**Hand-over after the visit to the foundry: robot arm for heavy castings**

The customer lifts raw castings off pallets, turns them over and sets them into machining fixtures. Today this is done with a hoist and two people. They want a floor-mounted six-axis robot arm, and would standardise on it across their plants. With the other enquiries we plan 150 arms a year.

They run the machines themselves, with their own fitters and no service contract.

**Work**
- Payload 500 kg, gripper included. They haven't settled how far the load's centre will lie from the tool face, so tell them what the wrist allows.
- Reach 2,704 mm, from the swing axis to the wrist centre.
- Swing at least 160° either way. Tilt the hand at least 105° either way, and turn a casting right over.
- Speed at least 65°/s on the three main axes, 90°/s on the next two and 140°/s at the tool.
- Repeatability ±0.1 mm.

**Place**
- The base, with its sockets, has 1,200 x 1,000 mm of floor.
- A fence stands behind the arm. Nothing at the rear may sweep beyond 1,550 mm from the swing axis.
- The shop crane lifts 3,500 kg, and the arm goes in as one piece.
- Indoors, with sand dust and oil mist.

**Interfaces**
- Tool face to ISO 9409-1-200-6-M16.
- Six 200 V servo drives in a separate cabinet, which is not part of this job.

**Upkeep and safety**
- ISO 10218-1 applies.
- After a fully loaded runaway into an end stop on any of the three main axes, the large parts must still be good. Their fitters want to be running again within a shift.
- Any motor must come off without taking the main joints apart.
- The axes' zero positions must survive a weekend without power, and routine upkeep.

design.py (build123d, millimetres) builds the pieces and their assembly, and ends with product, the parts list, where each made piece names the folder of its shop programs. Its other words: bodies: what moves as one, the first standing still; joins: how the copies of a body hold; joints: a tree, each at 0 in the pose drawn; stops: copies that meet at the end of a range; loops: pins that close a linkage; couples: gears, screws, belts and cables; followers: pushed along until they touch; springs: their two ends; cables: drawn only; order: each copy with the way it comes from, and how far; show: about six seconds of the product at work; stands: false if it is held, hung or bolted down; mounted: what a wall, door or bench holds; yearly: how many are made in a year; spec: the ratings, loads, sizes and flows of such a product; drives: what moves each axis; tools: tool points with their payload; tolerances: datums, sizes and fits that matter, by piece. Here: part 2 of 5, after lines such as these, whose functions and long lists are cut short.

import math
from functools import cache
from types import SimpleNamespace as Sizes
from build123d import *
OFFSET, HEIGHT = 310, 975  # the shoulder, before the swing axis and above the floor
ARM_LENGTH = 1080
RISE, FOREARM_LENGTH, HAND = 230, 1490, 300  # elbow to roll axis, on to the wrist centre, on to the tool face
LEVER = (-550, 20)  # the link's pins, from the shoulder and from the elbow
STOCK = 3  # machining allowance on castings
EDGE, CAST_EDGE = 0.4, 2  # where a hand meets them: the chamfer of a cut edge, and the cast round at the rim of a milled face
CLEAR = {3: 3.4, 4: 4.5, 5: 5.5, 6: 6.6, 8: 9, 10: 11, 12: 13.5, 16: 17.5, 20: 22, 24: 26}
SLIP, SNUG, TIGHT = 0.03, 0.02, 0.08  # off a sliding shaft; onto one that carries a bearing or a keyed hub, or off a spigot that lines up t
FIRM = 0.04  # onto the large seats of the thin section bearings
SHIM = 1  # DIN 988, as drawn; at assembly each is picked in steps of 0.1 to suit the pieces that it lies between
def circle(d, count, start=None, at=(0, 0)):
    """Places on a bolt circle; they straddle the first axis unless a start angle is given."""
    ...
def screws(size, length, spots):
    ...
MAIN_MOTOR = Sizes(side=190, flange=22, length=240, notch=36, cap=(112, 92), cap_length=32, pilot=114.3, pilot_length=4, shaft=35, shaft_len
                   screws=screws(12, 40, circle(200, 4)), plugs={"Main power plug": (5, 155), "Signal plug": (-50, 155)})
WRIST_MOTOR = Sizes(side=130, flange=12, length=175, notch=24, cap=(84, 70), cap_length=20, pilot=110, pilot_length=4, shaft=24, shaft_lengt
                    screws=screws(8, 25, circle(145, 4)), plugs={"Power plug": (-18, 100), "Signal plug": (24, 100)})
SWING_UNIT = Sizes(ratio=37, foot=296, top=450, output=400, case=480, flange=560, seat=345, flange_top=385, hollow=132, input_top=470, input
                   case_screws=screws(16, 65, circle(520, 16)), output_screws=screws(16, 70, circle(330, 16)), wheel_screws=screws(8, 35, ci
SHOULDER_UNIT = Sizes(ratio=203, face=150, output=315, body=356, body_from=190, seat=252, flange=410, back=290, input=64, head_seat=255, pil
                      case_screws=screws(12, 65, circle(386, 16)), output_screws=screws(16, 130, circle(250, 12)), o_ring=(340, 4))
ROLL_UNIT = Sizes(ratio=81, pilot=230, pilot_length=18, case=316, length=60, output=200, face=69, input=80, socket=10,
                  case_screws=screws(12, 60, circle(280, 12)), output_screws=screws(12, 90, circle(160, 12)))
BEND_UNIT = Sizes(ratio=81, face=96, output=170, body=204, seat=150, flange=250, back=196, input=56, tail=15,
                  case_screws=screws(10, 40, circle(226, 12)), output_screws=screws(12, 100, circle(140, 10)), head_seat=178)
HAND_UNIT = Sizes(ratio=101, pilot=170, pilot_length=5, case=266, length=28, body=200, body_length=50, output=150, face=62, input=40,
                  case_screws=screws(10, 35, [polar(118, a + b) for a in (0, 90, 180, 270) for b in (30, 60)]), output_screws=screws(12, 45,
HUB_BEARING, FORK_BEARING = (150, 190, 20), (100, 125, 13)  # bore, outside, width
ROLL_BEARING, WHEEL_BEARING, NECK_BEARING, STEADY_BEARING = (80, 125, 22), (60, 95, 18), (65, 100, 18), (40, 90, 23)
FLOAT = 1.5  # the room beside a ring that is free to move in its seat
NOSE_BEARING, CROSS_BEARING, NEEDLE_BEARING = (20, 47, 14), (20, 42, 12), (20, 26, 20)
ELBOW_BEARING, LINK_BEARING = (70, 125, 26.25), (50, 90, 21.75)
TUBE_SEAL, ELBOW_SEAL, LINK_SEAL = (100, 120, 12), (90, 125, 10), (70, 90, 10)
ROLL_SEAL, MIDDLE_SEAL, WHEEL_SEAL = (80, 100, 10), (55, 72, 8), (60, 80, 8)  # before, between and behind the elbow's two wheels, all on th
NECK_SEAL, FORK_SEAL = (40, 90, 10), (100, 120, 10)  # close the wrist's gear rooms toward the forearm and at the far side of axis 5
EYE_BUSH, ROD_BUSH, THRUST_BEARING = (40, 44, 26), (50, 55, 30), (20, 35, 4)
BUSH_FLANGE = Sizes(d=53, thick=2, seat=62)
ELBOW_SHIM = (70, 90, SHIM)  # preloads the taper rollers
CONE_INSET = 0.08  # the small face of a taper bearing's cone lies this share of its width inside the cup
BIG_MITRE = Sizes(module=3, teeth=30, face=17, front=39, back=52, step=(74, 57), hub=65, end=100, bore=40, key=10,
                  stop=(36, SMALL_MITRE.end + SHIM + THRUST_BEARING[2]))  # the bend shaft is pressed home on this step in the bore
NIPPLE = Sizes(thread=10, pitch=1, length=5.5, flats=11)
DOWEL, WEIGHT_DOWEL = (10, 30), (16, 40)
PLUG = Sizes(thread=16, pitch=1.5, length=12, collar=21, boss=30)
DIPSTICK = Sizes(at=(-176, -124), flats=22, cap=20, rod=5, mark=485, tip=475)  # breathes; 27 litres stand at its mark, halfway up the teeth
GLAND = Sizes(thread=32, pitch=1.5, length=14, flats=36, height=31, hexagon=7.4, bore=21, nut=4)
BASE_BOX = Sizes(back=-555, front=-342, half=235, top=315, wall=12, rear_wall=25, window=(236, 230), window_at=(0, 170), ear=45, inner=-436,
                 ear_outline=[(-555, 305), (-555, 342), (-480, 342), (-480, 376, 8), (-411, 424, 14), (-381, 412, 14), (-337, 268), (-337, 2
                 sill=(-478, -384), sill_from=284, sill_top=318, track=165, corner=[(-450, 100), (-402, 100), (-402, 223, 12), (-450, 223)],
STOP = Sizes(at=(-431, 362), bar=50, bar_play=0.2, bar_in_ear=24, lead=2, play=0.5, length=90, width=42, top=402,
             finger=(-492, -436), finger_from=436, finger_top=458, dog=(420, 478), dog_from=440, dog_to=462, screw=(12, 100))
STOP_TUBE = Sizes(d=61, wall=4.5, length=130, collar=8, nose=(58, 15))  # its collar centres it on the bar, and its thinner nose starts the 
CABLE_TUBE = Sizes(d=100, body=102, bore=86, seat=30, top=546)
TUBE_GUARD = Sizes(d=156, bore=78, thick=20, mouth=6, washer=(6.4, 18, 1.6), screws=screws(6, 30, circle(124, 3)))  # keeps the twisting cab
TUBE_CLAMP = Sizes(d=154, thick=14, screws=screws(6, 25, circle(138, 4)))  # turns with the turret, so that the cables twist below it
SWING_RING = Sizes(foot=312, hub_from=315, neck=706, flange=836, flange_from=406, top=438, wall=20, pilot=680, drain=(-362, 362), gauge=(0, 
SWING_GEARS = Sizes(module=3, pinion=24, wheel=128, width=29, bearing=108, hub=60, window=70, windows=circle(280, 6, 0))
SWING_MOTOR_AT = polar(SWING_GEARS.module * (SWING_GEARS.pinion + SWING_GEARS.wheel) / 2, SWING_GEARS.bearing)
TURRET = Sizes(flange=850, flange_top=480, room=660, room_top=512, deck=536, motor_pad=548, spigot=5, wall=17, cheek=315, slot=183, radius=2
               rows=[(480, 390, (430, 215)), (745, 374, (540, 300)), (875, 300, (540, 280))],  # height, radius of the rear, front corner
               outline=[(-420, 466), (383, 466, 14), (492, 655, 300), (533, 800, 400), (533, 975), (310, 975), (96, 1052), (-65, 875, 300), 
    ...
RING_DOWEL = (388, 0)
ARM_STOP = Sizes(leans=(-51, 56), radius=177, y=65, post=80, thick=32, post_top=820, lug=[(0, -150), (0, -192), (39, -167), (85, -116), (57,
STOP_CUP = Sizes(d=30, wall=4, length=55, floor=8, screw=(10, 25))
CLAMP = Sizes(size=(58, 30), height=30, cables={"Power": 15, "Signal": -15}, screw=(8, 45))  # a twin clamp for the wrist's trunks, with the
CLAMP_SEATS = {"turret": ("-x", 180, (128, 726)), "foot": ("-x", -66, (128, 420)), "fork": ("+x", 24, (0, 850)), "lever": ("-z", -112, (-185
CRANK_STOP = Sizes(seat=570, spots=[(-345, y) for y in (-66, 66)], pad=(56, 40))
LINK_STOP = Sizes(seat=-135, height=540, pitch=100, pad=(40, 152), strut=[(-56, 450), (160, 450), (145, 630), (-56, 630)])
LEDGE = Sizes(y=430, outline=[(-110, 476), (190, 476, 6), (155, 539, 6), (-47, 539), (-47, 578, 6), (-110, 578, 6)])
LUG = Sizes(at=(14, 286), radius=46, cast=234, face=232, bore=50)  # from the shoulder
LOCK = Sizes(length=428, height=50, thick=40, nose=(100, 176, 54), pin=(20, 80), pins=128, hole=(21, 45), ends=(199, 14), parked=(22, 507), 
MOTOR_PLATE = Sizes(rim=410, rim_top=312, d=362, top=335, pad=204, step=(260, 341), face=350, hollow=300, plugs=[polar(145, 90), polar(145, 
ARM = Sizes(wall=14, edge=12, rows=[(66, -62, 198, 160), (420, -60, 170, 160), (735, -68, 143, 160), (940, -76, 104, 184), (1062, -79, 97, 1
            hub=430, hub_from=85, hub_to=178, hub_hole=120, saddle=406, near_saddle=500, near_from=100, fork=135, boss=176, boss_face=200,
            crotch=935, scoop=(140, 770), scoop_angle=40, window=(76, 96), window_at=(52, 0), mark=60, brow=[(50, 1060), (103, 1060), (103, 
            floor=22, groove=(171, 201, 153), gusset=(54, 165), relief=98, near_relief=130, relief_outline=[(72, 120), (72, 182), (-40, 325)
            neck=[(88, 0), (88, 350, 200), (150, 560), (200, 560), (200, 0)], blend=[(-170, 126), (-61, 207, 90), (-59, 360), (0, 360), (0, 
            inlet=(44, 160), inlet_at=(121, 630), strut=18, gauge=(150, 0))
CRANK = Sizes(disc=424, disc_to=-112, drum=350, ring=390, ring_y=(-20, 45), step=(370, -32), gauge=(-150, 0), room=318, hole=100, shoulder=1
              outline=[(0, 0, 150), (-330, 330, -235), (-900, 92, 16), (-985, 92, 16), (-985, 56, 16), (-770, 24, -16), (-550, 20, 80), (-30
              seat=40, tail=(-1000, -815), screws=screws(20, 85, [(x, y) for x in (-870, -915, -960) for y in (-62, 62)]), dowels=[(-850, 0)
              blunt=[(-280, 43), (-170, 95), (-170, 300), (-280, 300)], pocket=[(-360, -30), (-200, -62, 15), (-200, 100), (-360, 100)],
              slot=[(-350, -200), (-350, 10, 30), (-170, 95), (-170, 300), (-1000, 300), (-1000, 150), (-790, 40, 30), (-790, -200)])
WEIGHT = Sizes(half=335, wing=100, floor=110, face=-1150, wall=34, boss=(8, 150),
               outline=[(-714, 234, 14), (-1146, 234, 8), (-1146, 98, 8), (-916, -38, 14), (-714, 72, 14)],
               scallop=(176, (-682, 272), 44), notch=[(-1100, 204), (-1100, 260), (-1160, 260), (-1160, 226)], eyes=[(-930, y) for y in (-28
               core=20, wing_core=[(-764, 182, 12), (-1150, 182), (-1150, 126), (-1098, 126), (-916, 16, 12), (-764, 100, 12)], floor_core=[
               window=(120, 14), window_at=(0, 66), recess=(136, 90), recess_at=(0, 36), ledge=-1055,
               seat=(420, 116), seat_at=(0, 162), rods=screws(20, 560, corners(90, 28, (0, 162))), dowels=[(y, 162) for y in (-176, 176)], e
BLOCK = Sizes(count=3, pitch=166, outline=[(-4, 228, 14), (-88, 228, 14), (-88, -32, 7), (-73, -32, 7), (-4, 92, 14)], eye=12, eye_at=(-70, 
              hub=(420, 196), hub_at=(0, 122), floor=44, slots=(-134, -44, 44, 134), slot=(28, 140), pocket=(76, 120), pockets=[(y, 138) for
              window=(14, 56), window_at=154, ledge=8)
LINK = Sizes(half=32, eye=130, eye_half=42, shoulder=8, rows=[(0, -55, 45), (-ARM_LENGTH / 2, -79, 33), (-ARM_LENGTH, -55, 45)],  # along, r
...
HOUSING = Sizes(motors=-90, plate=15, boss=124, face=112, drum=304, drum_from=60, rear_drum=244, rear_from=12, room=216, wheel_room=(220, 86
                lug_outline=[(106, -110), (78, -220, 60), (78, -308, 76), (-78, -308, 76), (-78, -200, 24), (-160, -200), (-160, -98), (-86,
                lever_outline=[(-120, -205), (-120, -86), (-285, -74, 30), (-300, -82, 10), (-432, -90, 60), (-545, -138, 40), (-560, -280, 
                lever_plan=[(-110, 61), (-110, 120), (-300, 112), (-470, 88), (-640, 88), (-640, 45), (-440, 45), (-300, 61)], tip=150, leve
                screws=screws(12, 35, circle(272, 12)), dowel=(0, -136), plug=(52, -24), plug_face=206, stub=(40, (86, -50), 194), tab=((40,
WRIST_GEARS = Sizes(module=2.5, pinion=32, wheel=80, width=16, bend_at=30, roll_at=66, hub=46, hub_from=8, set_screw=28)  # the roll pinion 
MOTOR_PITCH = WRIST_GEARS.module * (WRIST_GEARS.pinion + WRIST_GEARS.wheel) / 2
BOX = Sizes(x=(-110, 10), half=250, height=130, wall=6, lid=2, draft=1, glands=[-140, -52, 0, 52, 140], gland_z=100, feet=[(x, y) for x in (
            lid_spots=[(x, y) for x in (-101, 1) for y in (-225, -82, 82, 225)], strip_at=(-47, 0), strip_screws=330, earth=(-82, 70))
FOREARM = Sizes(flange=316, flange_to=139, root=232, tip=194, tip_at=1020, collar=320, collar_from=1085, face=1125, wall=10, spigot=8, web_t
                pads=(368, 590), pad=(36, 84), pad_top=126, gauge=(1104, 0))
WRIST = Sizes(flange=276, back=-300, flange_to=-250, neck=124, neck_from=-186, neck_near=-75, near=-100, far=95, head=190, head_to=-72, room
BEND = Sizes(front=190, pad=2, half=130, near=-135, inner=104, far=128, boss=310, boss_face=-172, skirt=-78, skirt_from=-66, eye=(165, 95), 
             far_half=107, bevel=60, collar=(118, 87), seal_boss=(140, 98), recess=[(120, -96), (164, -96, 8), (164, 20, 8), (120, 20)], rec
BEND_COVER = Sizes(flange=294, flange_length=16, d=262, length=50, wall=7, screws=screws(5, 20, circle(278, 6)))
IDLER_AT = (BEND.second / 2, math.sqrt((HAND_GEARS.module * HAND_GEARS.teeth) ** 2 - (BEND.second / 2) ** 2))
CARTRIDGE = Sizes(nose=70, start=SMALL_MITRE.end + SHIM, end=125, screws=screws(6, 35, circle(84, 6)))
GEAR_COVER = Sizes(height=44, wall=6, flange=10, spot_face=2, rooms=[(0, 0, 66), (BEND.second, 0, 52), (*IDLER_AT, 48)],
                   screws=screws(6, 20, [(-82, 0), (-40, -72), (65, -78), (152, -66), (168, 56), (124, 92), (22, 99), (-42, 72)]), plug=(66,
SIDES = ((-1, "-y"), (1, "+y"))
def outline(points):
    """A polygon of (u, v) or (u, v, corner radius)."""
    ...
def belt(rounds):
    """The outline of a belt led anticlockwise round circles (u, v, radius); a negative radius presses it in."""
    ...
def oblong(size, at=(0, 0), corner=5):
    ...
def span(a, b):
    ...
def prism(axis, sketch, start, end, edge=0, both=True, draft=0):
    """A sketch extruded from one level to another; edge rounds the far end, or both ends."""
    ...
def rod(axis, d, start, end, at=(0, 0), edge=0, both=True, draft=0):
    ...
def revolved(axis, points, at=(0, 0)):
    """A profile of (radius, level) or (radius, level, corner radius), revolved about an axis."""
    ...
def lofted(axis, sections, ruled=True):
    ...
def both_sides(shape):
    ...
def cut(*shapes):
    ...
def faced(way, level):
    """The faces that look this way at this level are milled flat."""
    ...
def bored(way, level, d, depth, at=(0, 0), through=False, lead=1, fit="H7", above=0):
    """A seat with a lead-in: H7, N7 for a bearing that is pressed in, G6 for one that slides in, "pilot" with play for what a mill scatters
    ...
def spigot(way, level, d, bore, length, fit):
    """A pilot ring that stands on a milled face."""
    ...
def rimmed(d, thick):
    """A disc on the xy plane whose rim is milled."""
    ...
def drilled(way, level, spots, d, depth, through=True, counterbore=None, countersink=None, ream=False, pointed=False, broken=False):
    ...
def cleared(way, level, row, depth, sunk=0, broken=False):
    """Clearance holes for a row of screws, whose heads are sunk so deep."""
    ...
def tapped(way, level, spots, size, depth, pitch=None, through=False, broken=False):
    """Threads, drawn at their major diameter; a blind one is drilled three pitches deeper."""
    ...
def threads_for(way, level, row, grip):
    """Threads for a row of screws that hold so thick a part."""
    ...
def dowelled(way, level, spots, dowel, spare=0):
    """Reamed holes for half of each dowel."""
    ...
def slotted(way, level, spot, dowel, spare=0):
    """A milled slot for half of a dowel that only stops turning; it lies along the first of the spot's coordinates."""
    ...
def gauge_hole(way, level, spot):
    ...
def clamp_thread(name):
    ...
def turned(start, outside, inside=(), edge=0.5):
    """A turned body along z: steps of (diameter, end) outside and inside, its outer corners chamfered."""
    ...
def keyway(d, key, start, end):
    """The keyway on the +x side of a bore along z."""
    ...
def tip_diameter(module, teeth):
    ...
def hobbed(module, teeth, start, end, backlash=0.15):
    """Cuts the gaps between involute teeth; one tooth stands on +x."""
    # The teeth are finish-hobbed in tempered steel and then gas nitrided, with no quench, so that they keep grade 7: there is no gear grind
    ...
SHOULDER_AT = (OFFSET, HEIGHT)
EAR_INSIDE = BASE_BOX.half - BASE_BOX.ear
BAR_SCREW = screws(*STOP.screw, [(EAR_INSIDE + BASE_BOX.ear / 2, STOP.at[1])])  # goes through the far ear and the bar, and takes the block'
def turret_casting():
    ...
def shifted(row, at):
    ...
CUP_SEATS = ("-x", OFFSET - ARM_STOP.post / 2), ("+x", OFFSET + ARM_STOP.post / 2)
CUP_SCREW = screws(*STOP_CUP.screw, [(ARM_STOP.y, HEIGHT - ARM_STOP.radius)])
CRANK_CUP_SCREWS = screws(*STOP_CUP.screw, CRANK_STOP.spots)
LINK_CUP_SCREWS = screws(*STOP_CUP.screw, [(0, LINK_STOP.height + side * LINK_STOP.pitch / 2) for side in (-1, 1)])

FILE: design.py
def make_turret():  # seats and holes
    t, unit = TURRET, SHOULDER_UNIT
    lug = (OFFSET + LUG.at[0], HEIGHT + LUG.at[1])
    with BuildPart() as turret:
        add(turret_casting())
        spigot("-z", SWING_RING.top, SWING_RING.pilot, t.room, t.spigot, fit=-0.4)
        threads_for("-z", SWING_RING.top, SWING_RING.screws, SWING_RING.top - SWING_RING.flange_from - SWING_RING.screws.size - 1)
        faced("+z", t.motor_pad)
        faced("-y", -LEDGE.y)
        threads_for("-y", -LEDGE.y, shifted(LOCK.screws, LOCK.parked), LOCK.thick)
        bored("+z", t.motor_pad, TUBE_SEAL[0] + 6, t.motor_pad - t.room_top, through=True, lead=0, fit=None)
        bored("+z", t.motor_pad, TUBE_SEAL[1], TUBE_SEAL[2] + 2)
        bored("+z", t.motor_pad, MAIN_MOTOR.pilot, t.motor_pad - t.room_top, SWING_MOTOR_AT, through=True, fit="pilot")
        threads_for("+z", t.motor_pad, TUBE_CLAMP.screws, TUBE_CLAMP.thick)
        threads_for("+z", t.motor_pad, shifted(MAIN_MOTOR.screws, SWING_MOTOR_AT), MAIN_MOTOR.flange)
        tapped("+z", t.motor_pad, [DIPSTICK.at], PLUG.thread, t.motor_pad - t.room_top, PLUG.pitch, through=True)
        threads_for("+z", CRANK_STOP.seat, CRANK_CUP_SCREWS, STOP_CUP.floor)
        clamp_thread("turret")
        dowelled("-z", SWING_RING.top, [RING_DOWEL], DOWEL, spare=2)
        tapped("+z", HEIGHT + t.pad_top, t.eyes, t.eye, 1.5 * t.eye, broken=True)  # for eye bolts
        tapped("-y", t.slot, [(OFFSET + t.block_hole[0], HEIGHT + t.block_hole[1])], 10, 16)
        for way, level in CUP_SEATS:
            threads_for(way, level, CUP_SCREW, STOP_CUP.floor)
        for side, way in SIDES:
            bored(way, side * t.cheek, t.recess, t.cheek - unit.seat, SHOULDER_AT, lead=0, fit=None, above=24)
            bored(way, side * unit.seat, unit.body, unit.seat - t.slot, SHOULDER_AT, through=True)
            threads_for(way, side * unit.seat, shifted(unit.case_screws, SHOULDER_AT), PLATE_SEAT - unit.seat)
            bored(way, side * LUG.cast, BUSH_FLANGE.seat, LUG.cast - LUG.face, lug, lead=0, fit=None)
            bored(way, side * LUG.face, LUG.bore, LUG.face - t.slot, lug, through=True)
            gauge_hole("+x", OFFSET + t.mark[0], (side * (t.slot + t.mark[2] / 2), HEIGHT))
            threads_for("+x", OFFSET + t.mark[0], screws(LOCK.screws.size, LOCK.screws.length, [(side * LOCK.ends[0], HEIGHT + LOCK.ends[1])]), LOCK.thick)  # for the locking bar
    return turret.part


PLATE_SEAT = MOTOR_PLATE.rim_top - SHOULDER_UNIT.case_screws.size - 1  # where the shoulder's case screws bear


def motor_plate_casting():
    p, back = MOTOR_PLATE, SHOULDER_UNIT.back
    with BuildPart() as plate:
        add(revolved("z", [(p.hollow / 2, back), (p.rim / 2, back), (p.rim / 2 - 1, p.rim_top, 3), (p.d / 2 + 1, p.rim_top), (p.d / 2, p.top, 4), (0, p.top), (0, p.top - 18), (p.hollow / 2 - 3, p.top - 18, 10)]))
        add(prism("z", oblong((p.pad, p.pad), corner=24), p.top - 1, p.face, edge=CAST_EDGE, both=False, draft=3))
        add(prism("z", oblong((p.pad - 6, p.step[0]), corner=8), p.top - 1, p.step[1], draft=3))
    return plate.part


def make_motor_plate():  # seats and holes
    p, unit = MOTOR_PLATE, SHOULDER_UNIT
    with BuildPart() as plate:
        add(motor_plate_casting())
        spigot("-z", unit.back, unit.pilot, p.hollow, unit.recess - 2, fit=-SNUG)
        faced("+z", p.face)
        bored("+z", p.face, MAIN_MOTOR.pilot, p.face - p.top + 18, through=True)
        threads_for("+z", p.face, MAIN_MOTOR.screws, MAIN_MOTOR.flange)
        cleared("+z", p.rim_top, unit.case_screws, p.rim_top - unit.back, sunk=p.rim_top - PLATE_SEAT, broken=True)
        tapped("+z", p.top, p.plugs, PLUG.thread, p.top - unit.back + unit.recess, PLUG.pitch, through=True)  # grease in and out
    return plate.part


# ================================================================ lower arm, crank, counterweight and link
def arm_sections(inset):
    return [(z, oblong((front - rear - 2 * inset, 2 * (half - inset)), ((front + rear) / 2, 0), ARM.edge)) for z, rear, front, half in ARM.rows]


def arm_scoop(grow):
    """The hollow between the prongs of the fork, which runs down the front in a scoop."""
    half = ARM.fork + grow
    notch = outline([(-half, 1400), (-half, ARM.crotch - grow, 70 + grow), (half, ARM.crotch - grow, 70 + grow), (half, 1400)])
    trough = outline([(-half + 6, 500), (-half + 6, -grow, 115 + grow), (half - 6, -grow, 115 + grow), (half - 6, 500)])
    slant = Pos(ARM.scoop[0], 0, ARM.scoop[1]) * Rot(0, 90 - ARM.scoop_angle, 0)
    with BuildPart(mode=Mode.PRIVATE) as scoop:
        add(prism("x", trough, -260, 200).moved(slant))
        add(prism("x", notch, -300, 300))
    return scoop.part


def arm_foot(grow):
    """What the foot leaves free: a saddle over the crank's drum, and room for the crank's arm behind it."""
    a, r = ARM, ARM.saddle / 2 + grow
    step = grow - a.near_from
    saddle = [(0, -200), (a.near_saddle / 2 + grow, -200), (a.near_saddle / 2 + grow, step, 8 + grow), (r, step), (r, a.gusset[0], 25), (a.gusset[1] + grow, a.hub_from + 1), (0, a.hub_from + 1)]
    relief = [(x + 0.8 * grow, z + 0.6 * grow) for x, z in a.relief_outline]
    with BuildSketch(mode=Mode.PRIVATE) as sketch:
        add(outline([(x, z, 120 if k == 2 else 22) for k, (x, z) in enumerate(relief)]))
    return [revolved("y", saddle), prism("y", sketch.sketch, -a.near_relief - grow, a.relief + grow, edge=20)]


def lower_arm_casting():
    a = ARM
    with BuildPart() as arm:
        add(lofted("z", arm_sections(0)))
        add(rod("y", a.boss, -a.boss_face, a.boss_face, (0, ARM_LENGTH), edge=6))
        add(both_sides(prism("y", outline(a.brow), a.fork - 5, a.rows[-1][3] + 2)))
        with BuildPart(mode=Mode.PRIVATE) as room:
            add(lofted("z", arm_sections(a.wall)))
            cut(arm_scoop(a.wall), prism("z", oblong((600, 600)), a.crotch - a.wall - 1, 1200), prism("x", outline(a.neck), -300, 300))
            cut(*arm_foot(a.floor), prism("z", oblong((600, 600)), 0, a.rows[0][0] + 80))
        cut(room.part, arm_scoop(0), prism("z", oblong(a.window, a.window_at, 20), 760, a.crotch + 10))
        cut(*arm_foot(0), prism("x", oblong(a.inlet, a.inlet_at, 20), -100, -40))  # the trunks' inlet
        add(rod("y", a.hub, a.hub_from, a.hub_to, edge=5))
        add(prism("y", outline(a.blend), a.relief + 1, a.rows[0][3] - 2))
        with BuildPart(mode=Mode.PRIVATE) as root:  # blends the neck's inner face into the hub
            add(revolved("y", [(a.hub / 2 - 20, a.hub_from + 2), (a.hub / 2 - 2, a.hub_from + 2), (a.hub / 2 + 34, a.relief + 2), (a.hub / 2 - 20, a.relief + 2)]))
            add(prism("y", oblong((150, 200), (20, 220)), 0, 200), mode=Mode.INTERSECT)
        add(root.part)
        for name, end in (("foot", -52), ("fork", -64)):  # seats of the trunks' clamps
            _, level, at = CLAMP_SEATS[name]
            add(prism("x", oblong(CLAMP.size, at), end, level))
        stop = LINK_STOP
        add(prism("x", oblong(stop.pad, (0, stop.height), 15), -56, stop.seat))  # the pad of the link's cups, and a strut to the front wall
        add(prism("y", outline(stop.strut), -a.strut / 2, a.strut / 2))
        add(prism("y", oblong((40, a.mark), (a.hub / 2 - 10, 0)), a.hub_from + 8, a.hub_to - 4).rotate(Axis.Y, -2))
        for side, lean in zip((-1, 1), ARM_STOP.leans):  # the stop's lugs, in the gap beside the crank's ring
            lug = outline([(side * (ARM_STOP.post / 2 + STOP_CUP.length + x), z, 2) for x, z in ARM_STOP.lug])
            add(prism("y", lug, ARM_STOP.y - ARM_STOP.thick / 2, a.hub_from + 7).rotate(Axis.Y, -lean))
        inner, outer, floor = a.groove
        cut(rod("y", a.hub_hole, 0, 200), revolved("y", [(inner, a.hub_to + 1), (inner + 1, floor, 12), (outer - 1, floor, 12), (outer, a.hub_to + 1)]))  # the groove thins the hub's rim
    return arm.part


def make_lower_arm():  # seats and holes
    a, unit, top = ARM, SHOULDER_UNIT, (0, ARM_LENGTH)
    with BuildPart() as arm:
        add(lower_arm_casting())
        bored("+y", a.hub_to, unit.output, a.hub_to - unit.face)
        threads_for("+y", unit.face, unit.output_screws, unit.head_seat - unit.face)
        bored("-y", a.hub_from, HUB_BEARING[1], CRANK.shoulder_to + HUB_BEARING[2] + 1 - a.hub_from, lead=0, fit="G6")  # the floor stays clear of the bearing
        clamp_thread("foot")
        clamp_thread("fork")
        threads_for("-x", LINK_STOP.seat, LINK_CUP_SCREWS, STOP_CUP.floor)
        gauge_hole("+x", a.hub / 2 + 11, a.gauge)
        drilled("+x", a.hub / 2 + 11, [(LOCK.pins, 0)], *LOCK.hole, through=False)  # for the locking bar's pin
        for side, way in SIDES:
            faced(way, side * a.boss_face)
            bored(way, side * a.boss_face, ELBOW_PIN.body, a.boss_face - a.fork + 6, top, through=True)
            threads_for(way, side * a.boss_face, shifted(ELBOW_PIN.screws, top), ELBOW_PIN.flange_length - ELBOW_PIN.screws.size - 1)
    return arm.part


def crank_casting():
    c, near = CRANK, -ARM.hub_to
    with BuildPart() as crank:
        add(prism("y", belt(c.outline), -c.half, c.half))
        cut(prism("z", outline([(200, c.ring_y[1] - 2), (-250, c.ring_y[1] - 2, 40), (-350, c.half + 1), (-350, 200), (200, 200)]), -300, 300))
        cut(prism("y", outline(c.slot), -c.gap, c.gap))  # the link's slot
        cut(prism("y", outline(c.blunt), 0, c.half), prism("y", outline(c.pocket), -c.gap, c.ring_y[1] - 35))
        add(rod("y", c.disc, near, c.disc_to, edge=5))
        add(rod("y", c.drum, c.disc_to - 5, c.ring_y[0] + 5))
        add(rod("y", c.ring, *c.ring_y, edge=5))
        add(rod("y", c.step[0], c.ring_y[0] + 5, c.step[1], edge=3, both=False))
        add(both_sides(rod("y", LINK_CAP.boss, c.half - 10, LINK_CAP.seat, LEVER, edge=CAST_EDGE, both=False)))
        add(prism("y", oblong((40, 60), (c.ring / 2 - 20, 0)), -75, c.ring_y[1] - 25).rotate(Axis.Y, 2))
        add(rod("y", c.shoulder, c.ring_y[1] - 5, c.shoulder_to))
        cut(rod("y", c.room, c.disc_to + 8, c.ring_y[1] - 25, edge=15), rod("y", c.hole, -200, 200))
    return crank.part


def link_pivot_seats(at):
    """Both cheeks are faced and bored; the pin's flange is screwed to the far one."""
    for side, way in SIDES:
        faced(way, side * LINK_CAP.seat)
        bored(way, side * LINK_CAP.seat, LINK_SEAL[0], LINK_CAP.seat - CRANK.gap, at, through=True)
    threads_for("+y", LINK_CAP.seat, shifted(LINK_CAP.screws, at), LINK_GRIP)


LINK_GRIP = LINK_CAP.thick - LINK_CAP.screws.size


def make_crank():  # seats and holes
    c, unit = CRANK, SHOULDER_UNIT
    with BuildPart() as crank:
        add(crank_casting())
        spigot("+y", c.shoulder_to, HUB_BEARING[0], c.hole, HUB_BEARING[2] - 1, fit=FIRM)
        faced("-y", -ARM.hub_to)
        bored("-y", -ARM.hub_to, unit.output, ARM.hub_to - unit.face)
        threads_for("-y", -unit.face, unit.output_screws, unit.head_seat - unit.face)
        link_pivot_seats(LEVER)
        gauge_hole("+x", c.disc / 2, c.gauge)
        drilled("+x", c.disc / 2, [(-LOCK.pins, 0)], *LOCK.hole, through=False)  # for the locking bar's pin
        faced("-z", c.seat)
        dowelled("-z", c.seat, c.dowels[:1], WEIGHT_DOWEL, spare=2)
        slotted("-z", c.seat, c.dowels[1], WEIGHT_DOWEL, spare=2)
        cleared("+z", CRANK_TOP, c.screws, CRANK_TOP - c.seat, sunk=CRANK_TOP - CRANK_HEAD_SEAT)
    return crank.part


CRANK_TOP = CRANK.outline[3][1] + CRANK.outline[3][2]
CRANK_HEAD_SEAT = CRANK.seat + 55


def counterweight_casting():
    w, inner = WEIGHT, WEIGHT.half - WEIGHT.wing
    with BuildPart() as weight:
        add(prism("y", outline(w.outline), -w.half, w.half, edge=5))
        cut(prism("x", outline([(-inner, 300), (-inner, w.floor, 75), (inner, w.floor, 75), (inner, 300)]), -600, w.face + w.wall, edge=12, both=False))
        cut(prism("z", oblong((500, 2 * CRANK.half + 44), (CRANK.tail[0] + 225, 0), 25), CRANK.seat - 4, 300),
            prism("z", oblong((200, 2 * CRANK.half + 44), (CRANK.tail[1] + 100, 0), 20), -100, 300))  # the crank's bed
        cut(*both_sides(prism("y", outline(w.wing_core), w.half - (w.wing + w.core) / 2, w.half - (w.wing - w.core) / 2)),
            *both_sides(prism("y", outline(w.floor_core), CRANK.half + 4, w.half - (w.wing + w.core) / 2)))  # cored from behind, so that no wall is over 72
        cut(prism("x", oblong(w.window, w.window_at, 6), CRANK.tail[0], w.face),  # a window behind the crank's tail, by whose ledge it is clamped for facing
            prism("x", oblong(w.recess, w.recess_at, 12), w.ledge, w.face))
        d, (x, z), slope = w.scallop
        cut(*both_sides(rod("x", d, -200, 200).moved(Pos(x, BALANCER.y, z) * Rot(0, slope, 0))), prism("y", outline(w.notch), -CRANK.gap, CRANK.gap))  # room for the barrels and the link
        add(prism("z", oblong((span(*CRANK.tail)[0] - 10, 2 * CRANK.half), (span(*CRANK.tail)[1] - 5, 0), 15), CRANK.seat - 8, CRANK.seat))
        add(prism("x", oblong(w.seat, w.seat_at, 20), w.face + 10, w.face, edge=CAST_EDGE, both=False))
        add([rod("x", 50, -870, -812, (side * w.boss[1], w.boss[0]), edge=8, both=False) for side in (-1, 1)])
    return weight.part


def make_counterweight():  # seats and holes
    w = WEIGHT
    with BuildPart() as weight:
        add(counterweight_casting())
        faced("+z", CRANK.seat)
        threads_for("+z", CRANK.seat, CRANK.screws, CRANK_HEAD_SEAT - CRANK.seat)
        dowelled("+z", CRANK.seat, CRANK.dowels, WEIGHT_DOWEL)
        faced("-x", w.face)
        tapped("-x", w.face, w.rods.spots, w.rods.size, w.wall, through=True)
        dowelled("-x", w.face, w.dowels, WEIGHT_DOWEL)
        tapped("+z", w.outline[0][1], w.eyes, w.eye, 28, broken=True)  # for eye bolts
    return weight.part


def weight_block_casting():
    with BuildPart() as block:
        add(prism("y", outline(BLOCK.outline), -WEIGHT.half, WEIGHT.half, edge=5))
        add([prism("x", oblong(WEIGHT.seat, WEIGHT.seat_at, 20), 0, -10), prism("x", oblong(BLOCK.hub, BLOCK.hub_at, 20), -80, -BLOCK.pitch)])
        hollows = [oblong(BLOCK.slot, (y, BLOCK.hub_at[1]), 12) for y in BLOCK.slots] + [oblong(BLOCK.pocket, at, 12) for at in BLOCK.pockets]
        cut(*[prism("x", hollow, -BLOCK.pitch, -BLOCK.floor) for hollow in hollows])  # no wall is over 72
        for y in BLOCK.slots:  # windows with a sunk ledge, by which it is clamped for facing
            cut(prism("x", oblong(BLOCK.window, (y, BLOCK.window_at), 6), 0, -BLOCK.pitch))
            cut(prism("x", oblong([size + 2 * BLOCK.ledge for size in BLOCK.window], (y, BLOCK.window_at), 12), 0, -BLOCK.ledge))
        cut(*[rod("x", CLEAR[WEIGHT.rods.size] + 2, 0, -BLOCK.pitch, at) for at in WEIGHT.rods.spots])
    return block.part


def make_weight_block():  # seats and holes
    with BuildPart() as block:
        add(weight_block_casting())
        faced("+x", 0)
        faced("-x", -BLOCK.pitch)
        dowelled("+x", 0, WEIGHT.dowels[:1], WEIGHT_DOWEL, spare=2)
        slotted("+x", 0, WEIGHT.dowels[1], WEIGHT_DOWEL, spare=2)
        dowelled("-x", -BLOCK.pitch, WEIGHT.dowels, WEIGHT_DOWEL)
        tapped("+z", BLOCK.outline[0][1], [BLOCK.eye_at], BLOCK.eye, 22)  # for an eye bolt
    return block.part


def link_outline(inset=0, end=0):
    """The bowed shank, or what lies so far inside its edges and from its pins."""
    rear = [(x + inset, z) for z, x, _ in LINK.rows]
    front = [(x - inset, z) for z, _, x in LINK.rows]
    with BuildSketch(mode=Mode.PRIVATE) as sketch:
        with BuildLine():
            Spline(*rear)
            Spline(*front)
            Line(rear[0], front[0])
            Line(rear[-1], front[-1])
        make_face()
        if end:
            with Locations((0, -ARM_LENGTH / 2)):
                Rectangle(400, ARM_LENGTH - 2 * end, mode=Mode.INTERSECT)
            fillet(sketch.vertices(), 20)
    return sketch.sketch


def link_casting():
    with BuildPart() as link:
        add(prism("y", link_outline(), -LINK.half, LINK.half, edge=7))
        cut(*both_sides(prism("y", link_outline(LINK.rim, LINK.panel_from), LINK.half + 1, LINK.half - LINK.panel, edge=4, both=False)))
        add([rod("y", LINK.eye, -LINK.eye_half, LINK.eye_half, (0, z), edge=4) for z in (0, -ARM_LENGTH)])
    return link.part


LINK_NIPPLES = ("+z", LINK.eye / 2), ("-z", -ARM_LENGTH - LINK.eye / 2)


def make_link():  # seats and holes
    with BuildPart() as link:
        add(link_casting())
        for side, way in SIDES:
            faced(way, side * LINK.eye_half)
        for at in ((0, 0), (0, -ARM_LENGTH)):
            for side, way in SIDES:
                bored(way, side * LINK.eye_half, LINK_BEARING[1], LINK.eye_half - LINK.shoulder, at, fit="N7")
            bored("+y", LINK.shoulder, LINK_BEARING[1] - 10, 2 * LINK.shoulder, at, through=True, lead=0, fit=None)
        for way, level in LINK_NIPPLES:
            tapped(way, level, [(0, 0)], NIPPLE.thread, (LINK.eye - LINK_BEARING[1]) / 2 + 6, NIPPLE.pitch, through=True)
    return link.part


# ================================================================ balancer ends
def eye_seats():
    """A bore for two flanged bushes, spot-faced on both sides."""
    half = BALANCER.eye_width / 2
    for side, way in SIDES:
        bored(way, side * half, BUSH_FLANGE.seat, BUSH_FLANGE.thick, lead=0, fit=None)
    bored("+y", half - BUSH_FLANGE.thick, EYE_BUSH[1], 2 * (half - BUSH_FLANGE.thick), through=True)


def balancer_head_casting():
    b, r = BALANCER, BALANCER.tube / 2
    with BuildPart() as head:
        add(revolved("z", [(0, 74), (r - 40, 74), (r, b.tube_from - 9, 8), (r, b.tube_from), (r - b.wall - 1, b.tube_from), (r - b.wall - 2, b.tube_from + 6), (0, b.tube_from + 6)]))
        add(prism("y", belt([(0, 0, b.eye / 2), (r - 24, b.tube_from - 14, 8), (24 - r, b.tube_from - 14, 8)]), -b.eye_width / 2, b.eye_width / 2, edge=4))
        cut(*both_sides(rod("y", ELBOW_PIN.flange + 6, b.eye_width / 2 + 12, 100)))
    return head.part


def make_balancer_head():  # seats
    with BuildPart() as head:
        add(balancer_head_casting())
        eye_seats()
    return head.part


def rod_eye_casting():
    b = BALANCER
    with BuildPart() as eye:
        add(prism("y", belt([(0, 0, b.eye / 2), (28, b.shank - 6, 6), (-28, b.shank - 6, 6)]), -b.eye_width / 2, b.eye_width / 2, edge=4))
    return eye.part


def make_rod_eye():  # seats and holes
    b = BALANCER
    with BuildPart() as eye:
        add(rod_eye_casting())
        eye_seats()
        faced("+z", b.shank)
        tapped("+z", b.shank, [(0, 0)], b.stud, b.stud_in_eye + 6)
    return eye.part


# ================================================================ elbow housing and forearm
ELBOW_AT = (0, -RISE)
LEVER_AT = (LEVER[0], LEVER[1] - RISE)
SIDE_MOTORS = [(-MOTOR_PITCH, 0), (MOTOR_PITCH, 0)]
WRIST_MOTORS = [SIDE_MOTORS[0], (0, 0), SIDE_MOTORS[1]]

def elbow_housing_casting():
    h = HOUSING
    with BuildPart() as housing:
        add(revolved("x", [(0, h.drum_from), (h.drum / 2, h.drum_from, 8), (h.drum / 2, h.face, CAST_EDGE), (0, h.face)]))
        add(rod("x", h.rear_drum, h.drum_from + 5, h.rear_from, edge=12, both=False))
        add([rod("x", h.boss, h.motors + 5, h.face - 2, at, edge=25, both=False) for at in SIDE_MOTORS])
        add([prism("x", oblong((2 * MOTOR_PITCH, h.boss - 40), corner=10), h.motors + 5, h.rear_from + 5), rod("x", h.boss, h.motors + 5, h.rear_from + 5)])
        add(prism("x", oblong((2 * MOTOR_PITCH + WRIST_MOTOR.side + 2, WRIST_MOTOR.side + 2), corner=10), h.motors + h.plate + 10, h.motors, edge=CAST_EDGE, both=False))
        add([prism("z", oblong((76, 30), (span(BOX.feet[0][0], BOX.feet[-1][0])[1], y), 10), 40, h.pad) for y, _ in SIDE_MOTORS])
        add(prism("z", oblong((40, 44), (span(h.drum_from, h.face)[1], 0), 10), 130, h.drum / 2 + 12))  # boss for a lifting eye
        add([rod("y", 34, -h.plug_face, h.plug_face, h.plug, edge=3), rod("y", h.stub[0], -h.stub[2], h.stub[2], h.stub[1], edge=3)])
        add(prism("y", oblong(*h.tab[:2]), -h.tab[2], h.tab[2]))
        with BuildPart(mode=Mode.PRIVATE) as lever:
            add(prism("y", outline(h.lever_outline), 0, 200))
            add(rod("y", h.tip, 0, 200, LEVER_AT))
            add(prism("z", outline(h.lever_plan), -400, 0), mode=Mode.INTERSECT)
            add(rod("y", LINK_CAP.boss - 1, CRANK.half - 10, LINK_CAP.seat, LEVER_AT, edge=CAST_EDGE, both=False))
            add(rod("y", h.stud[0], h.lug[0], h.stud[2], h.stud[1], edge=3, both=False))
            add(prism("y", oblong(h.lever_pad[1], h.lever_pad[0], 8), 90, h.lug[1] + 3))
            add(prism("y", outline(h.lug_outline), h.lug[0] - 1, h.lug[1] + 1, edge=5))
        add(both_sides(lever.part))
        add(prism("y", outline([(104, -128), (104, -90), (20, -62), (-84, -40), (-84, -70), (0, -128)]), -h.lug[0], h.lug[0]))  # web between the lugs
        _, seat, (x, _) = CLAMP_SEATS["lever"]
        add(prism("y", oblong((CLAMP.size[1] + 4, 26), (x, seat + 13)), -h.lug[0] - 5, h.lug[0] + 5))  # a tie between the levers, which carries the trunks' clamp
        cut(rod("x", h.room - 2 * STOCK, h.face + 1, h.floor + 20), rod("x", h.wheel_room[0], h.wheel_room[1], h.floor, edge=5, both=False), rod("x", h.tunnel, h.motors - 1, h.floor + 1),
            *[rod("x", h.side_room, h.motors - 1, h.nose - 2, at) for at in SIDE_MOTORS])  # gear rooms
        mouth = NOSE_BEARING[1] / 2
        cut(*[revolved("x", [(0, h.nose - 3), (mouth + 3, h.nose - 3), (mouth - 1, h.nose + 1), (0, h.nose + 1)], at) for at in SIDE_MOTORS])  # leads the nose bearings in
    return housing.part


def make_elbow_housing():  # seats and holes
    h, motor = HOUSING, WRIST_MOTOR
    with BuildPart() as housing:
        add(elbow_housing_casting())
        faced("+x", h.face)
        bored("+x", h.face, h.room, h.face - h.wheel_room[1], through=True)
        bored("+x", h.floor, WHEEL_BEARING[1], h.floor - h.seat, fit="G6")
        bored("+x", h.seat, WHEEL_SEAL[1], h.seat - WHEEL_SEAL_AT)
        threads_for("+x", h.face, h.screws, FOREARM.flange_to - h.face - h.screws.size - 1)
        dowelled("+x", h.face, [h.dowel], DOWEL)
        faced("-x", h.motors)
        for at in WRIST_MOTORS:
            bored("-x", h.motors, motor.pilot, motor.pilot_length + 2, at, fit="pilot")
        for at in SIDE_MOTORS:
            bored("-x", h.nose - 2, NOSE_BEARING[1], 2 + NOSE_BEARING[2] + FLOAT, at, lead=0, fit="G6")
        tapped("-x", h.motors, [spot for at in WRIST_MOTORS for spot in shifted(motor.screws, at).spots], motor.screws.size, h.plate + 1)
        for side, way in SIDES:
            bored(way, side * (h.lug[1] + 1), ELBOW_BEARING[1], h.lug[1] + 1 - ELBOW_SEAT, ELBOW_AT, fit="N7")
            bored(way, side * ELBOW_SEAT, ELBOW_BEARING[1] - 16, 5, ELBOW_AT, lead=0, fit=None)
            tapped(way, side * (ELBOW_SEAT - 5), [ELBOW_AT], NIPPLE.thread, ELBOW_SEAT - 5 - h.lug[0] + 1, NIPPLE.pitch, through=True)
            tapped(way, side * h.plug_face, [h.plug], PLUG.thread, 30, PLUG.pitch, through=True)
        link_pivot_seats(LEVER_AT)
        clamp_thread("lever")
        faced("+z", h.pad)
        tapped("+z", h.pad, BOX.feet, 6, 12)
        tapped("+z", h.drum / 2 + 12, [(span(h.drum_from, h.face)[1], 0)], 16, 28, broken=True)
    return housing.part


ELBOW_SEAT = 82  # the shoulder of the elbow's outer rings
WHEEL_SEAL_AT = HOUSING.seat - WHEEL_SEAL[2] - 2


def forearm_casting():
    f, start = FOREARM, HOUSING.face
    with BuildPart() as forearm:
        add(revolved("x", [(ROLL_SEAL[0] / 2 + 4, start), (f.flange / 2 - 6, start), (f.flange / 2, start + 7), (f.flange / 2, f.flange_to, 4), (f.root / 2, f.flange_to, 8), (f.tip / 2, f.tip_at, 60), (f.tip / 2 + 24, f.collar_from, 6),
                           (f.collar / 2, f.collar_from, 8), (f.collar / 2, f.face - 7), (f.collar / 2 - 5, f.face), (f.tip / 2 + 6, f.face), (f.tip / 2 + 2, f.collar_from), (f.tip / 2 - f.wall, f.tip_at, 60),
                           (f.root / 2 - f.wall, f.web_to, 12), (ROLL_SEAL[0] / 2 + 4, f.web_to)]))
        for x in f.pads:
            with BuildPart(mode=Mode.PRIVATE) as pad:
                add(prism("z", oblong(f.pad, (x, 0), 8), 60, f.pad_top))
                cut(rod("x", f.tip + 8, 0, f.face))
            add(pad.part)
    return forearm.part


def make_forearm():  # seats and holes
    f, h = FOREARM, HOUSING
    with BuildPart() as forearm:
        add(forearm_casting())
        spigot("-x", h.face, h.room, h.room - 24, f.spigot, fit=-0.25)
        bored("-x", h.face, ROLL_SEAL[1], ROLL_BEARING[2] + ROLL_SEAL[2] + 2, through=True, lead=0)
        bored("-x", h.face, ROLL_BEARING[1], ROLL_BEARING[2], fit="G6")
        dowelled("-x", h.face, [h.dowel], DOWEL, spare=2)
        gauge_hole("+y", f.collar / 2, f.gauge)
        cleared("+x", f.flange_to, h.screws, f.flange_to - h.face, sunk=h.screws.size + 1, broken=True)
        faced("+x", f.face)
        bored("+x", f.face, ROLL_UNIT.pilot, ROLL_UNIT.pilot_length + 4, fit="pilot")
        cleared("-x", f.collar_from, ROLL_UNIT.case_screws, f.face - f.collar_from, sunk=2)
        tapped("+z", f.pad_top, [(x, y) for x in f.pads for y in (-28, 28)], 8, 12, broken=True)  # for the tool's hoses
    return forearm.part


def junction_box_casting():
    b = BOX
    length, middle = span(*b.x)
    with BuildPart() as box:
        add(prism("z", oblong((length + 3, 2 * b.half + 3), (middle, 0), 12), b.height, 0, edge=6, both=False, draft=b.draft))
        cut(prism("z", oblong((length + 3 - 2 * b.wall, 2 * (b.half - b.wall) + 3), (middle, 0), 9), b.height, b.wall, edge=4, both=False, draft=b.draft))
        add([prism("z", oblong((16, 12), at, 3), b.wall - 1, b.height) for at in b.lid_spots])
    return box.part


def make_junction_box():  # seats and holes
    b = BOX
    with BuildPart() as box:
        add(junction_box_casting())
        faced("+z", b.height)
        tapped("+z", b.height, b.lid_spots, 5, 12)
        drilled("+z", b.wall, b.feet, CLEAR[6], b.wall)
        tapped("+z", b.wall, [(b.strip_at[0], y * b.strip_screws) for y in (-0.5, 0.5)], 4, b.wall, through=True)
        tapped("+z", b.wall, [b.earth], 5, b.wall, through=True)
        drilled("-x", b.x[0] - 2, [(y, b.gland_z) for y in b.glands], GLAND.thread + 1, b.wall + 6)
    return box.part


# ================================================================ wrist
def wrist_body_casting():
    w = WRIST
    width, middle = span(w.neck_near, w.far - 4)
    with BuildPart() as body:
        add(revolved("x", [(0, w.back), (w.flange / 2, w.back), (w.flange / 2, w.flange_to - 14, 4), (w.flange / 2 - 8, w.flange_to - 12), (w.flange / 2 - 10, w.flange_to + 6, 10), (w.neck / 2 - 2, w.neck_from), (0, w.neck_from)]))
        add(prism("x", oblong((width, w.neck - 1), (middle, 0), 35), w.flange_to, 0))
        add(rod("y", w.neck, w.near + 5, w.far))
        add(rod("y", w.head, w.near, w.head_to, edge=8, both=False))
        add(rod("x", PLUG.boss, 0, w.plug))
        cut(rod("y", w.room, w.near - 1, CARTRIDGE.start + 1), rod("x", w.relief, w.back + 28, -NECK_SEAT - NECK_BEARING[2] - 12))
    return body.part


NECK_FLOOR = FOREARM.face + ROLL_UNIT.face - FOREARM_LENGTH  # the roll reducer's output face
NECK_SEAT = BIG_MITRE.step[1] + SHIM  # the neck bearing's shoulder


def make_wrist_body():  # seats and holes
    w, floor = WRIST, NECK_FLOOR
    with BuildPart() as body:
        add(wrist_body_casting())
        bored("-x", w.back, ROLL_UNIT.output, floor - w.back)
        bored("-x", floor, w.shoulder, -floor - 10, through=True, lead=0, fit=None)
        bored("-x", floor, NECK_BEARING[1], -floor - NECK_SEAT, fit="G6")
        threads_for("-x", floor, ROLL_UNIT.output_screws, ROLL_UNIT.face)
        faced("-y", w.near)
        bored("-y", w.near, BEND_UNIT.output, -w.near - BEND_UNIT.face)
        tapped("-y", -BEND_UNIT.face, BEND_UNIT.output_screws.spots, BEND_UNIT.output_screws.size, 28)
        faced("+y", w.far)
        bored("+y", w.far, CARTRIDGE.nose, w.far - CARTRIDGE.start, through=True)
        threads_for("+y", w.far, CARTRIDGE.screws, CARTRIDGE_GRIP)
        faced("+x", w.plug)
        tapped("+x", w.plug, [(0, 0)], PLUG.thread, w.plug - w.room / 2 + 2, PLUG.pitch, through=True)
        gauge_hole("+y", w.flange / 2, w.gauges[0])
        gauge_hole("+z", w.neck / 2, w.gauges[1])
    return body.part


CARTRIDGE_GRIP = CARTRIDGE.end - WRIST.far - CARTRIDGE.screws.size - 1


def bend_housing_casting():
    b = BEND
    slant = math.tan(math.radians(30))  # the wrist's neck passes at the ends of the bend
    front = b.front - b.pad
    corner = lambda half: [(front - 6, -half + 6, 6), (front - 6, half - 6, 6)]
    wedge = lambda nose, half, front: outline([(front, -half), (front, half), (nose + (half - 12) * slant, half), (nose, 12, 12), (nose, -12, 12), (nose + (half - 12) * slant, -half)])
    with BuildPart() as housing:
        add(prism("y", belt([(0, 0, b.boss / 2 - 2), *corner(b.half)]), b.near, -b.inner))
        add(prism("y", belt([(0, 0, b.far_radius), *corner(b.far_half)]), b.inner, b.far, edge=CAST_EDGE, both=False))
        add(prism("y", wedge(b.nose, b.half - 1, front), -b.inner - 1, b.inner + 1))
        cut(*[prism("x", outline([(b.bevel, side * b.half), (b.inner, side * (b.far_half + 1)), (b.far, side * (b.far_half + 1)), (b.far, side * b.half)]), 0, b.front) for side in (-1, 1)])
        add(rod("y", b.collar[0], b.collar[1], b.inner + 1, (b.second - 2, 0)))  # closes the second cartridge's pocket
        add(rod("x", 2 * b.far - 2, front - 1, b.front))  # the hand reducer's seat
        add(rod("y", b.seal_boss[0], b.seal_boss[1], b.inner + 1))
        cut(prism("z", outline(b.recess), -b.half, -b.recess_floor))
        with BuildPart(mode=Mode.PRIVATE) as boss:
            add(rod("y", b.boss, b.skirt, b.boss_face, edge=4))
            cut(prism("y", belt([(0, 0, b.boss / 2 - 14), (-b.boss, 0, WRIST.head / 2)]), -b.inner, 0), prism("y", oblong((b.boss, 2 * b.boss), (b.skirt_from - b.boss / 2, 0)), -b.inner, 0))
        add(boss.part)
        cut(rod("y", WRIST.head + 8, -b.inner, WRIST.head_to + 4), prism("y", wedge(b.nose + 12, b.half - 30, b.front - b.front_wall + 4), -58, CARTRIDGE.start + 1),
            rod("x", b.hole - 14, b.front - b.front_wall, b.front + 1))  # gear room
    return housing.part


FORK_SEAL_AT = CARTRIDGE.end - FORK_BEARING[2] - FORK_SEAL[2] - 1


def make_bend_housing():  # seats and holes
    b, second = BEND, (BEND.second, 0)
    with BuildPart() as housing:
        add(bend_housing_casting())
        faced("-y", b.boss_face)
        bored("-y", b.boss_face, BEND_UNIT.flange + 2, -b.boss_face - BEND_UNIT.seat, lead=0, fit=None)
        bored("-y", -BEND_UNIT.seat, BEND_UNIT.body, BEND_UNIT.seat - b.inner, through=True)
        threads_for("-y", -BEND_UNIT.seat, BEND_UNIT.case_screws, -b.boss_face - BEND_UNIT.seat)
        threads_for("-y", b.boss_face, BEND_COVER.screws, BEND_COVER.flange_length - 6)
        tapped("-y", b.near, [b.eye], 8, 10)  # takes a clip for the tool's hoses
        faced("+y", b.far)
        bored("+y", b.far, FORK_SEAL[0] + 8, b.far - b.seal_boss[1], through=True, lead=0, fit=None)
        bored("+y", b.far, FORK_SEAL[1], b.far - FORK_SEAL_AT, lead=0)
        bored("+y", b.far, FORK_BEARING[1], b.far - CARTRIDGE.end + FORK_BEARING[2], fit="G6")
        bored("+y", b.far, FORK_BEARING[0] + 1, b.far - WRIST.far, second, lead=0, fit=None)
        bored("+y", WRIST.far, CARTRIDGE.nose, WRIST.far - CARTRIDGE.start, second, through=True)
        threads_for("+y", WRIST.far, shifted(CARTRIDGE.screws, second), CARTRIDGE_GRIP)
        bored("+y", b.far, 16, 4, IDLER_AT, lead=0)
        tapped("+y", b.far - 4, [IDLER_AT], 8, b.far - 4 - b.inner, through=True)
        threads_for("+y", b.far, GEAR_COVER.screws, COVER_GRIP)
        faced("+x", b.front)
        bored("+x", b.front, HAND_UNIT.pilot, HAND_UNIT.pilot_length + 1)
        threads_for("+x", b.front, HAND_UNIT.case_screws, HAND_UNIT.length - HAND_UNIT.case_screws.size - 1)
        tapped("+z", b.half - 1, [b.plug], PLUG.thread, 33, PLUG.pitch)  # breaks into the gear room, beside the way of the wrist's neck
        gauge_hole("+z", b.far_radius + 0.5, b.gauges[0])
        gauge_hole("+z", b.half - 1, b.gauges[1])
    return housing.part


def bend_cover_casting():
    c, r = BEND_COVER, BEND_COVER.d / 2
    with BuildPart() as cover:
        add(revolved("z", [(r - c.wall, 0), (c.flange / 2, 0), (c.flange / 2 - 0.6, c.flange_length, 2), (r, c.flange_length), (r - 1, c.length, 9), (0, c.length), (0, c.length - c.wall), (r - c.wall - 1.5, c.length - c.wall, 5)]))
    return cover.part


def make_bend_cover():  # screw holes
    with BuildPart() as cover:
        add(bend_cover_casting())
        faced("-z", 0)
        cleared("+z", BEND_COVER.flange_length, BEND_COVER.screws, BEND_COVER.flange_length, sunk=6, broken=True)
    return cover.part


def gear_cover_casting():
    c = GEAR_COVER
    with BuildPart() as cover:
        add(prism("y", belt([(0, 0, 92), (150, -62, 18), (180, -20, 9), (180, 40, 9), (124, 92, 14), (22, 94, 14)]), 0, c.flange, draft=2))
        fillet(cover.faces().sort_by(Axis.Y)[0].edges(), CAST_EDGE)
        add(prism("y", belt([(u, v, r + c.wall) for u, v, r in c.rooms]), 1, c.height, edge=8, both=False, draft=2))
        cut(prism("y", belt(c.rooms), 0, c.height - c.wall, edge=3, both=False, draft=2))
        add(rod("y", PLUG.boss, c.height - 1, c.height - c.boss, c.plug))
    return cover.part


COVER_GRIP, COVER_PLUG_SEAT = GEAR_COVER.flange - GEAR_COVER.spot_face, GEAR_COVER.height - GEAR_COVER.spot_face


def make_gear_cover():
    c = GEAR_COVER
    with BuildPart() as cover:
        add(gear_cover_casting())
        faced("-y", 0)
        cleared("+y", c.flange, c.screws, c.flange, sunk=c.spot_face)
        bored("+y", c.height, c.plug_seat, c.spot_face, c.plug, lead=EDGE, fit=None)
        tapped("+y", COVER_PLUG_SEAT, [c.plug], PLUG.thread, c.boss - c.spot_face, PLUG.pitch, through=True)
    return cover.part


# ================================================================ turned pieces, along z
def set_screw_hole(d, bore, level, size):
    """A radial thread, a quarter turn from the keyway."""
    tapped("+y", d / 2, [(0, level)], size, (d - bore) / 2 + 2, through=True)


def make_cable_tube():
    t = CABLE_TUBE
    with BuildPart() as tube:
        turned(SWING_UNIT.foot - t.seat, [(t.d + TIGHT, SWING_UNIT.foot), (t.body, t.top - t.seat), (t.d, t.top)], [(t.bore, t.top)], edge=1.5)
    return tube.part


def make_tube_guard():
    g = TUBE_GUARD
    with BuildPart() as guard:
        turned(0, [(g.d, g.thick)], [(g.bore, g.thick)], edge=g.mouth)
        cleared("+z", g.thick, g.screws, g.thick)
    return guard.part


STOP_BAR = Sizes(d=STOP.bar - STOP.bar_play, wall=0, ends=(-EAR_INSIDE - STOP.bar_in_ear, BASE_BOX.half))


def make_stop_bar():
    with BuildPart() as bar:
        turned(STOP_BAR.ends[0], [(STOP_BAR.d, STOP_BAR.ends[1])], edge=STOP.lead)
        drilled("+x", STOP.bar / 2, [(0, BAR_SCREW.spots[0][0])], CLEAR[BAR_SCREW.size], STOP.bar)
    return bar.part


def make_stop_tube():
    t = STOP_TUBE
    with BuildPart() as tube:
        turned(0, [(t.d, t.length - t.nose[1]), (t.nose[0], t.length)], [(STOP.bar, t.collar), (t.d - 2 * t.wall, t.length)])
    return tube.part


def make_stop_cup():
    c = STOP_CUP
    with BuildPart() as cup:
        turned(0, [(c.d, c.length)], [(0, c.floor), (c.d - 2 * c.wall, c.length)])
        drilled("-z", 0, [(0, 0)], CLEAR[c.screw[0]], c.floor)
    return cup.part


SWING_TEETH_FROM = TURRET.motor_pad - SWING_UNIT.input_top - SWING_GEARS.width - 2  # from the motor's flange


def make_swing_pinion():
    g, motor = SWING_GEARS, MAIN_MOTOR
    end = SWING_TEETH_FROM + g.width + 4
    with BuildPart() as pinion:
        turned(WRIST_GEARS.hub_from, [(g.hub, SWING_TEETH_FROM), (tip_diameter(g.module, g.pinion), end)], [(motor.shaft, end)])
        keyway(motor.shaft, motor.key, WRIST_GEARS.hub_from, end)
        set_screw_hole(g.hub, motor.shaft, WRIST_GEARS.set_screw, 8)
        hobbed(g.module, g.pinion, SWING_TEETH_FROM, end)
    return pinion.part


def make_swing_wheel():
    g, unit = SWING_GEARS, SWING_UNIT
    with BuildPart() as wheel:
        rimmed(tip_diameter(g.module, g.wheel), g.width)
        cut(*[rod("z", g.window, 0, g.width, at) for at in g.windows])
        bored("+z", g.width, unit.pilot, g.width, through=True)
        cleared("+z", g.width, unit.wheel_screws, g.width, sunk=unit.wheel_screws.size + 1)
        hobbed(g.module, g.wheel, 0, g.width)
    return wheel.part


def make_elbow_pin():
    """It stands still in the fork and slides into its cone, which the shim preloads and retaining compound keeps from creeping."""
    p, b = ELBOW_PIN, BALANCER
    flange_to = ARM.boss_face + p.flange_length
    with BuildPart() as pin:
        turned(ELBOW_SEAT + 5, [(ELBOW_BEARING[0] - SNUG, ELBOW_SEAT + ELBOW_BEARING[2] + ELBOW_SHIM[2]), (p.body - SLIP, ARM.boss_face), (p.flange, flange_to), (p.collar, EYE_FROM), (EYE_BUSH[0] - SLIP, EYE_TO)], edge=1)
        tapped("+z", EYE_TO, [(0, 0)], 12, 25)
        cleared("+z", flange_to, p.screws, p.flange_length, sunk=p.screws.size + 1, broken=True)
    return pin.part


EYE_FROM, EYE_TO = (BALANCER.y + side * (BALANCER.eye_width / 2 + BALANCER.float) for side in (-1, 1))


def make_lug_pin():
    with BuildPart() as pin:
        turned(TURRET.slot + 2, [(LUG.bore + TIGHT, LUG.face), (ELBOW_PIN.collar, EYE_FROM), (EYE_BUSH[0] - SLIP, EYE_TO)], edge=1)
        tapped("+z", EYE_TO, [(0, 0)], 12, 25)
    return pin.part


def make_pin_washer():
    d, thick = BALANCER.washer
    with BuildPart() as washer:
        turned(0, [(d, thick)], edge=1)
        drilled("+z", thick, [(0, 0)], CLEAR[12], thick, countersink=2.25 * 12)
    return washer.part


def make_link_pin():  # it stands still in its cheeks, so the cones slide on and are clamped
    c, end = LINK_CAP, LINK_CAP.seat + LINK_CAP.thick
    with BuildPart() as pin:
        turned(-c.pin_end, [(LINK_BEARING[0] - SNUG, LINK.shoulder + LINK_BEARING[2]), (c.collar, LINK.eye_half - LINK_SEAL[2]), (LINK_SEAL[0] - SNUG, c.seat), (c.d, end)], edge=1)
        tapped("-z", -c.pin_end, [(0, 0)], c.stud, c.stud_length / 2 + 4)
        cleared("+z", end, c.screws, c.thick, sunk=c.thick - LINK_GRIP)
    return pin.part


def make_link_cap():
    """Drawn up on the pin's stud, it clamps both cones and their spacer against the pin's shoulder; its flange stands clear of the near cheek."""
    c, end = LINK_CAP, LINK_CAP.seat + LINK_CAP.gap + LINK_CAP.thick
    with BuildPart() as cap:
        turned(LINK.shoulder + LINK_BEARING[2], [(c.collar, LINK.eye_half - LINK_SEAL[2]), (LINK_SEAL[0] - SNUG, c.seat + c.gap), (c.d, end)], [(LINK_BEARING[0], c.floor), (0, end)], edge=1)
        tapped("-z", c.floor, [(0, 0)], c.stud, c.stud_length / 2 + 4)
        drilled("-x", -c.d / 2, [(0, end - c.thick / 2)], c.spanner, 10, through=False)  # for a hook spanner
    return cap.part


def make_link_spacer():
    """Between the two cones; its ends are ground to suit each pair of bearings, and so set their preload."""
    s, end = LINK_SPACER, LINK.shoulder + CONE_INSET * LINK_BEARING[2]
    with BuildPart() as spacer:
        turned(-end, [(s.d, -s.collar_width / 2), (s.collar, s.collar_width / 2), (s.d, end)], [(s.bore, end)], edge=1)
    return spacer.part


def make_barrel():
    b = BALANCER
    with BuildPart() as barrel:
        add(rod("z", b.tube, b.tube_from, b.tube_to))
        cut(rod("z", b.bore, b.tube_from, b.tube_to))
    return barrel.part


def make_barrel_collar():
    b = BALANCER
    with BuildPart() as collar:
        turned(b.collar_from, [(b.collar, b.end)], [(b.tube + 0.4, b.tube_to), (b.thread, b.end)], edge=1.5)
    return collar.part


def make_barrel_cap():
    b = BALANCER
    with BuildPart() as cap:
        turned(b.boss_from, [(b.boss, b.tube_to), (b.thread, b.end)], [(ROD_BUSH[0] + 2, ROD_BUSH_AT), (ROD_BUSH[1], ROD_BUSH_AT + ROD_BUSH[2]), (ROD_WIPER[1], b.end)], edge=1.5)
        drilled("+z", b.end, circle(b.boss + 27, 2), 6, 15, through=False)  # for a pin spanner; the barrel stays closed
    return cap.part


def make_rod():
    b = BALANCER
    with BuildPart() as bar:
        add(rod("z", ROD_BUSH[0] - 2 * SLIP, 0, b.rod))
        threads_for("-z", 0, screws(*b.screw, [(0, 0)]), b.piston)
        tapped("+z", b.rod, [(0, 0)], b.stud, b.stud_length - b.nut - b.stud_in_eye + 6)
    return bar.part


def make_rod_nut():
    b = BALANCER
    with BuildPart() as nut:
        with BuildSketch():
            RegularPolygon(b.nut_flats / 2, 6, major_radius=False)
        extrude(amount=b.nut)
        tapped("+z", b.nut, [(0, 0)], b.stud, b.nut, through=True)
    return nut.part


def make_piston():
    b = BALANCER
    with BuildPart() as piston:
        turned(-b.piston, [(b.bore - 4, -b.ring[1]), (b.ring[0] + TIGHT, 0), (b.boss, b.pilot)], [(CLEAR[b.screw[0]], 0), (ROD_BUSH[0] + SLIP, b.pilot)], edge=1)
        drilled("+z", 0, circle(b.vents, 2), b.vent, b.piston)  # between the springs; the air passes from one side to the other
    return piston.part
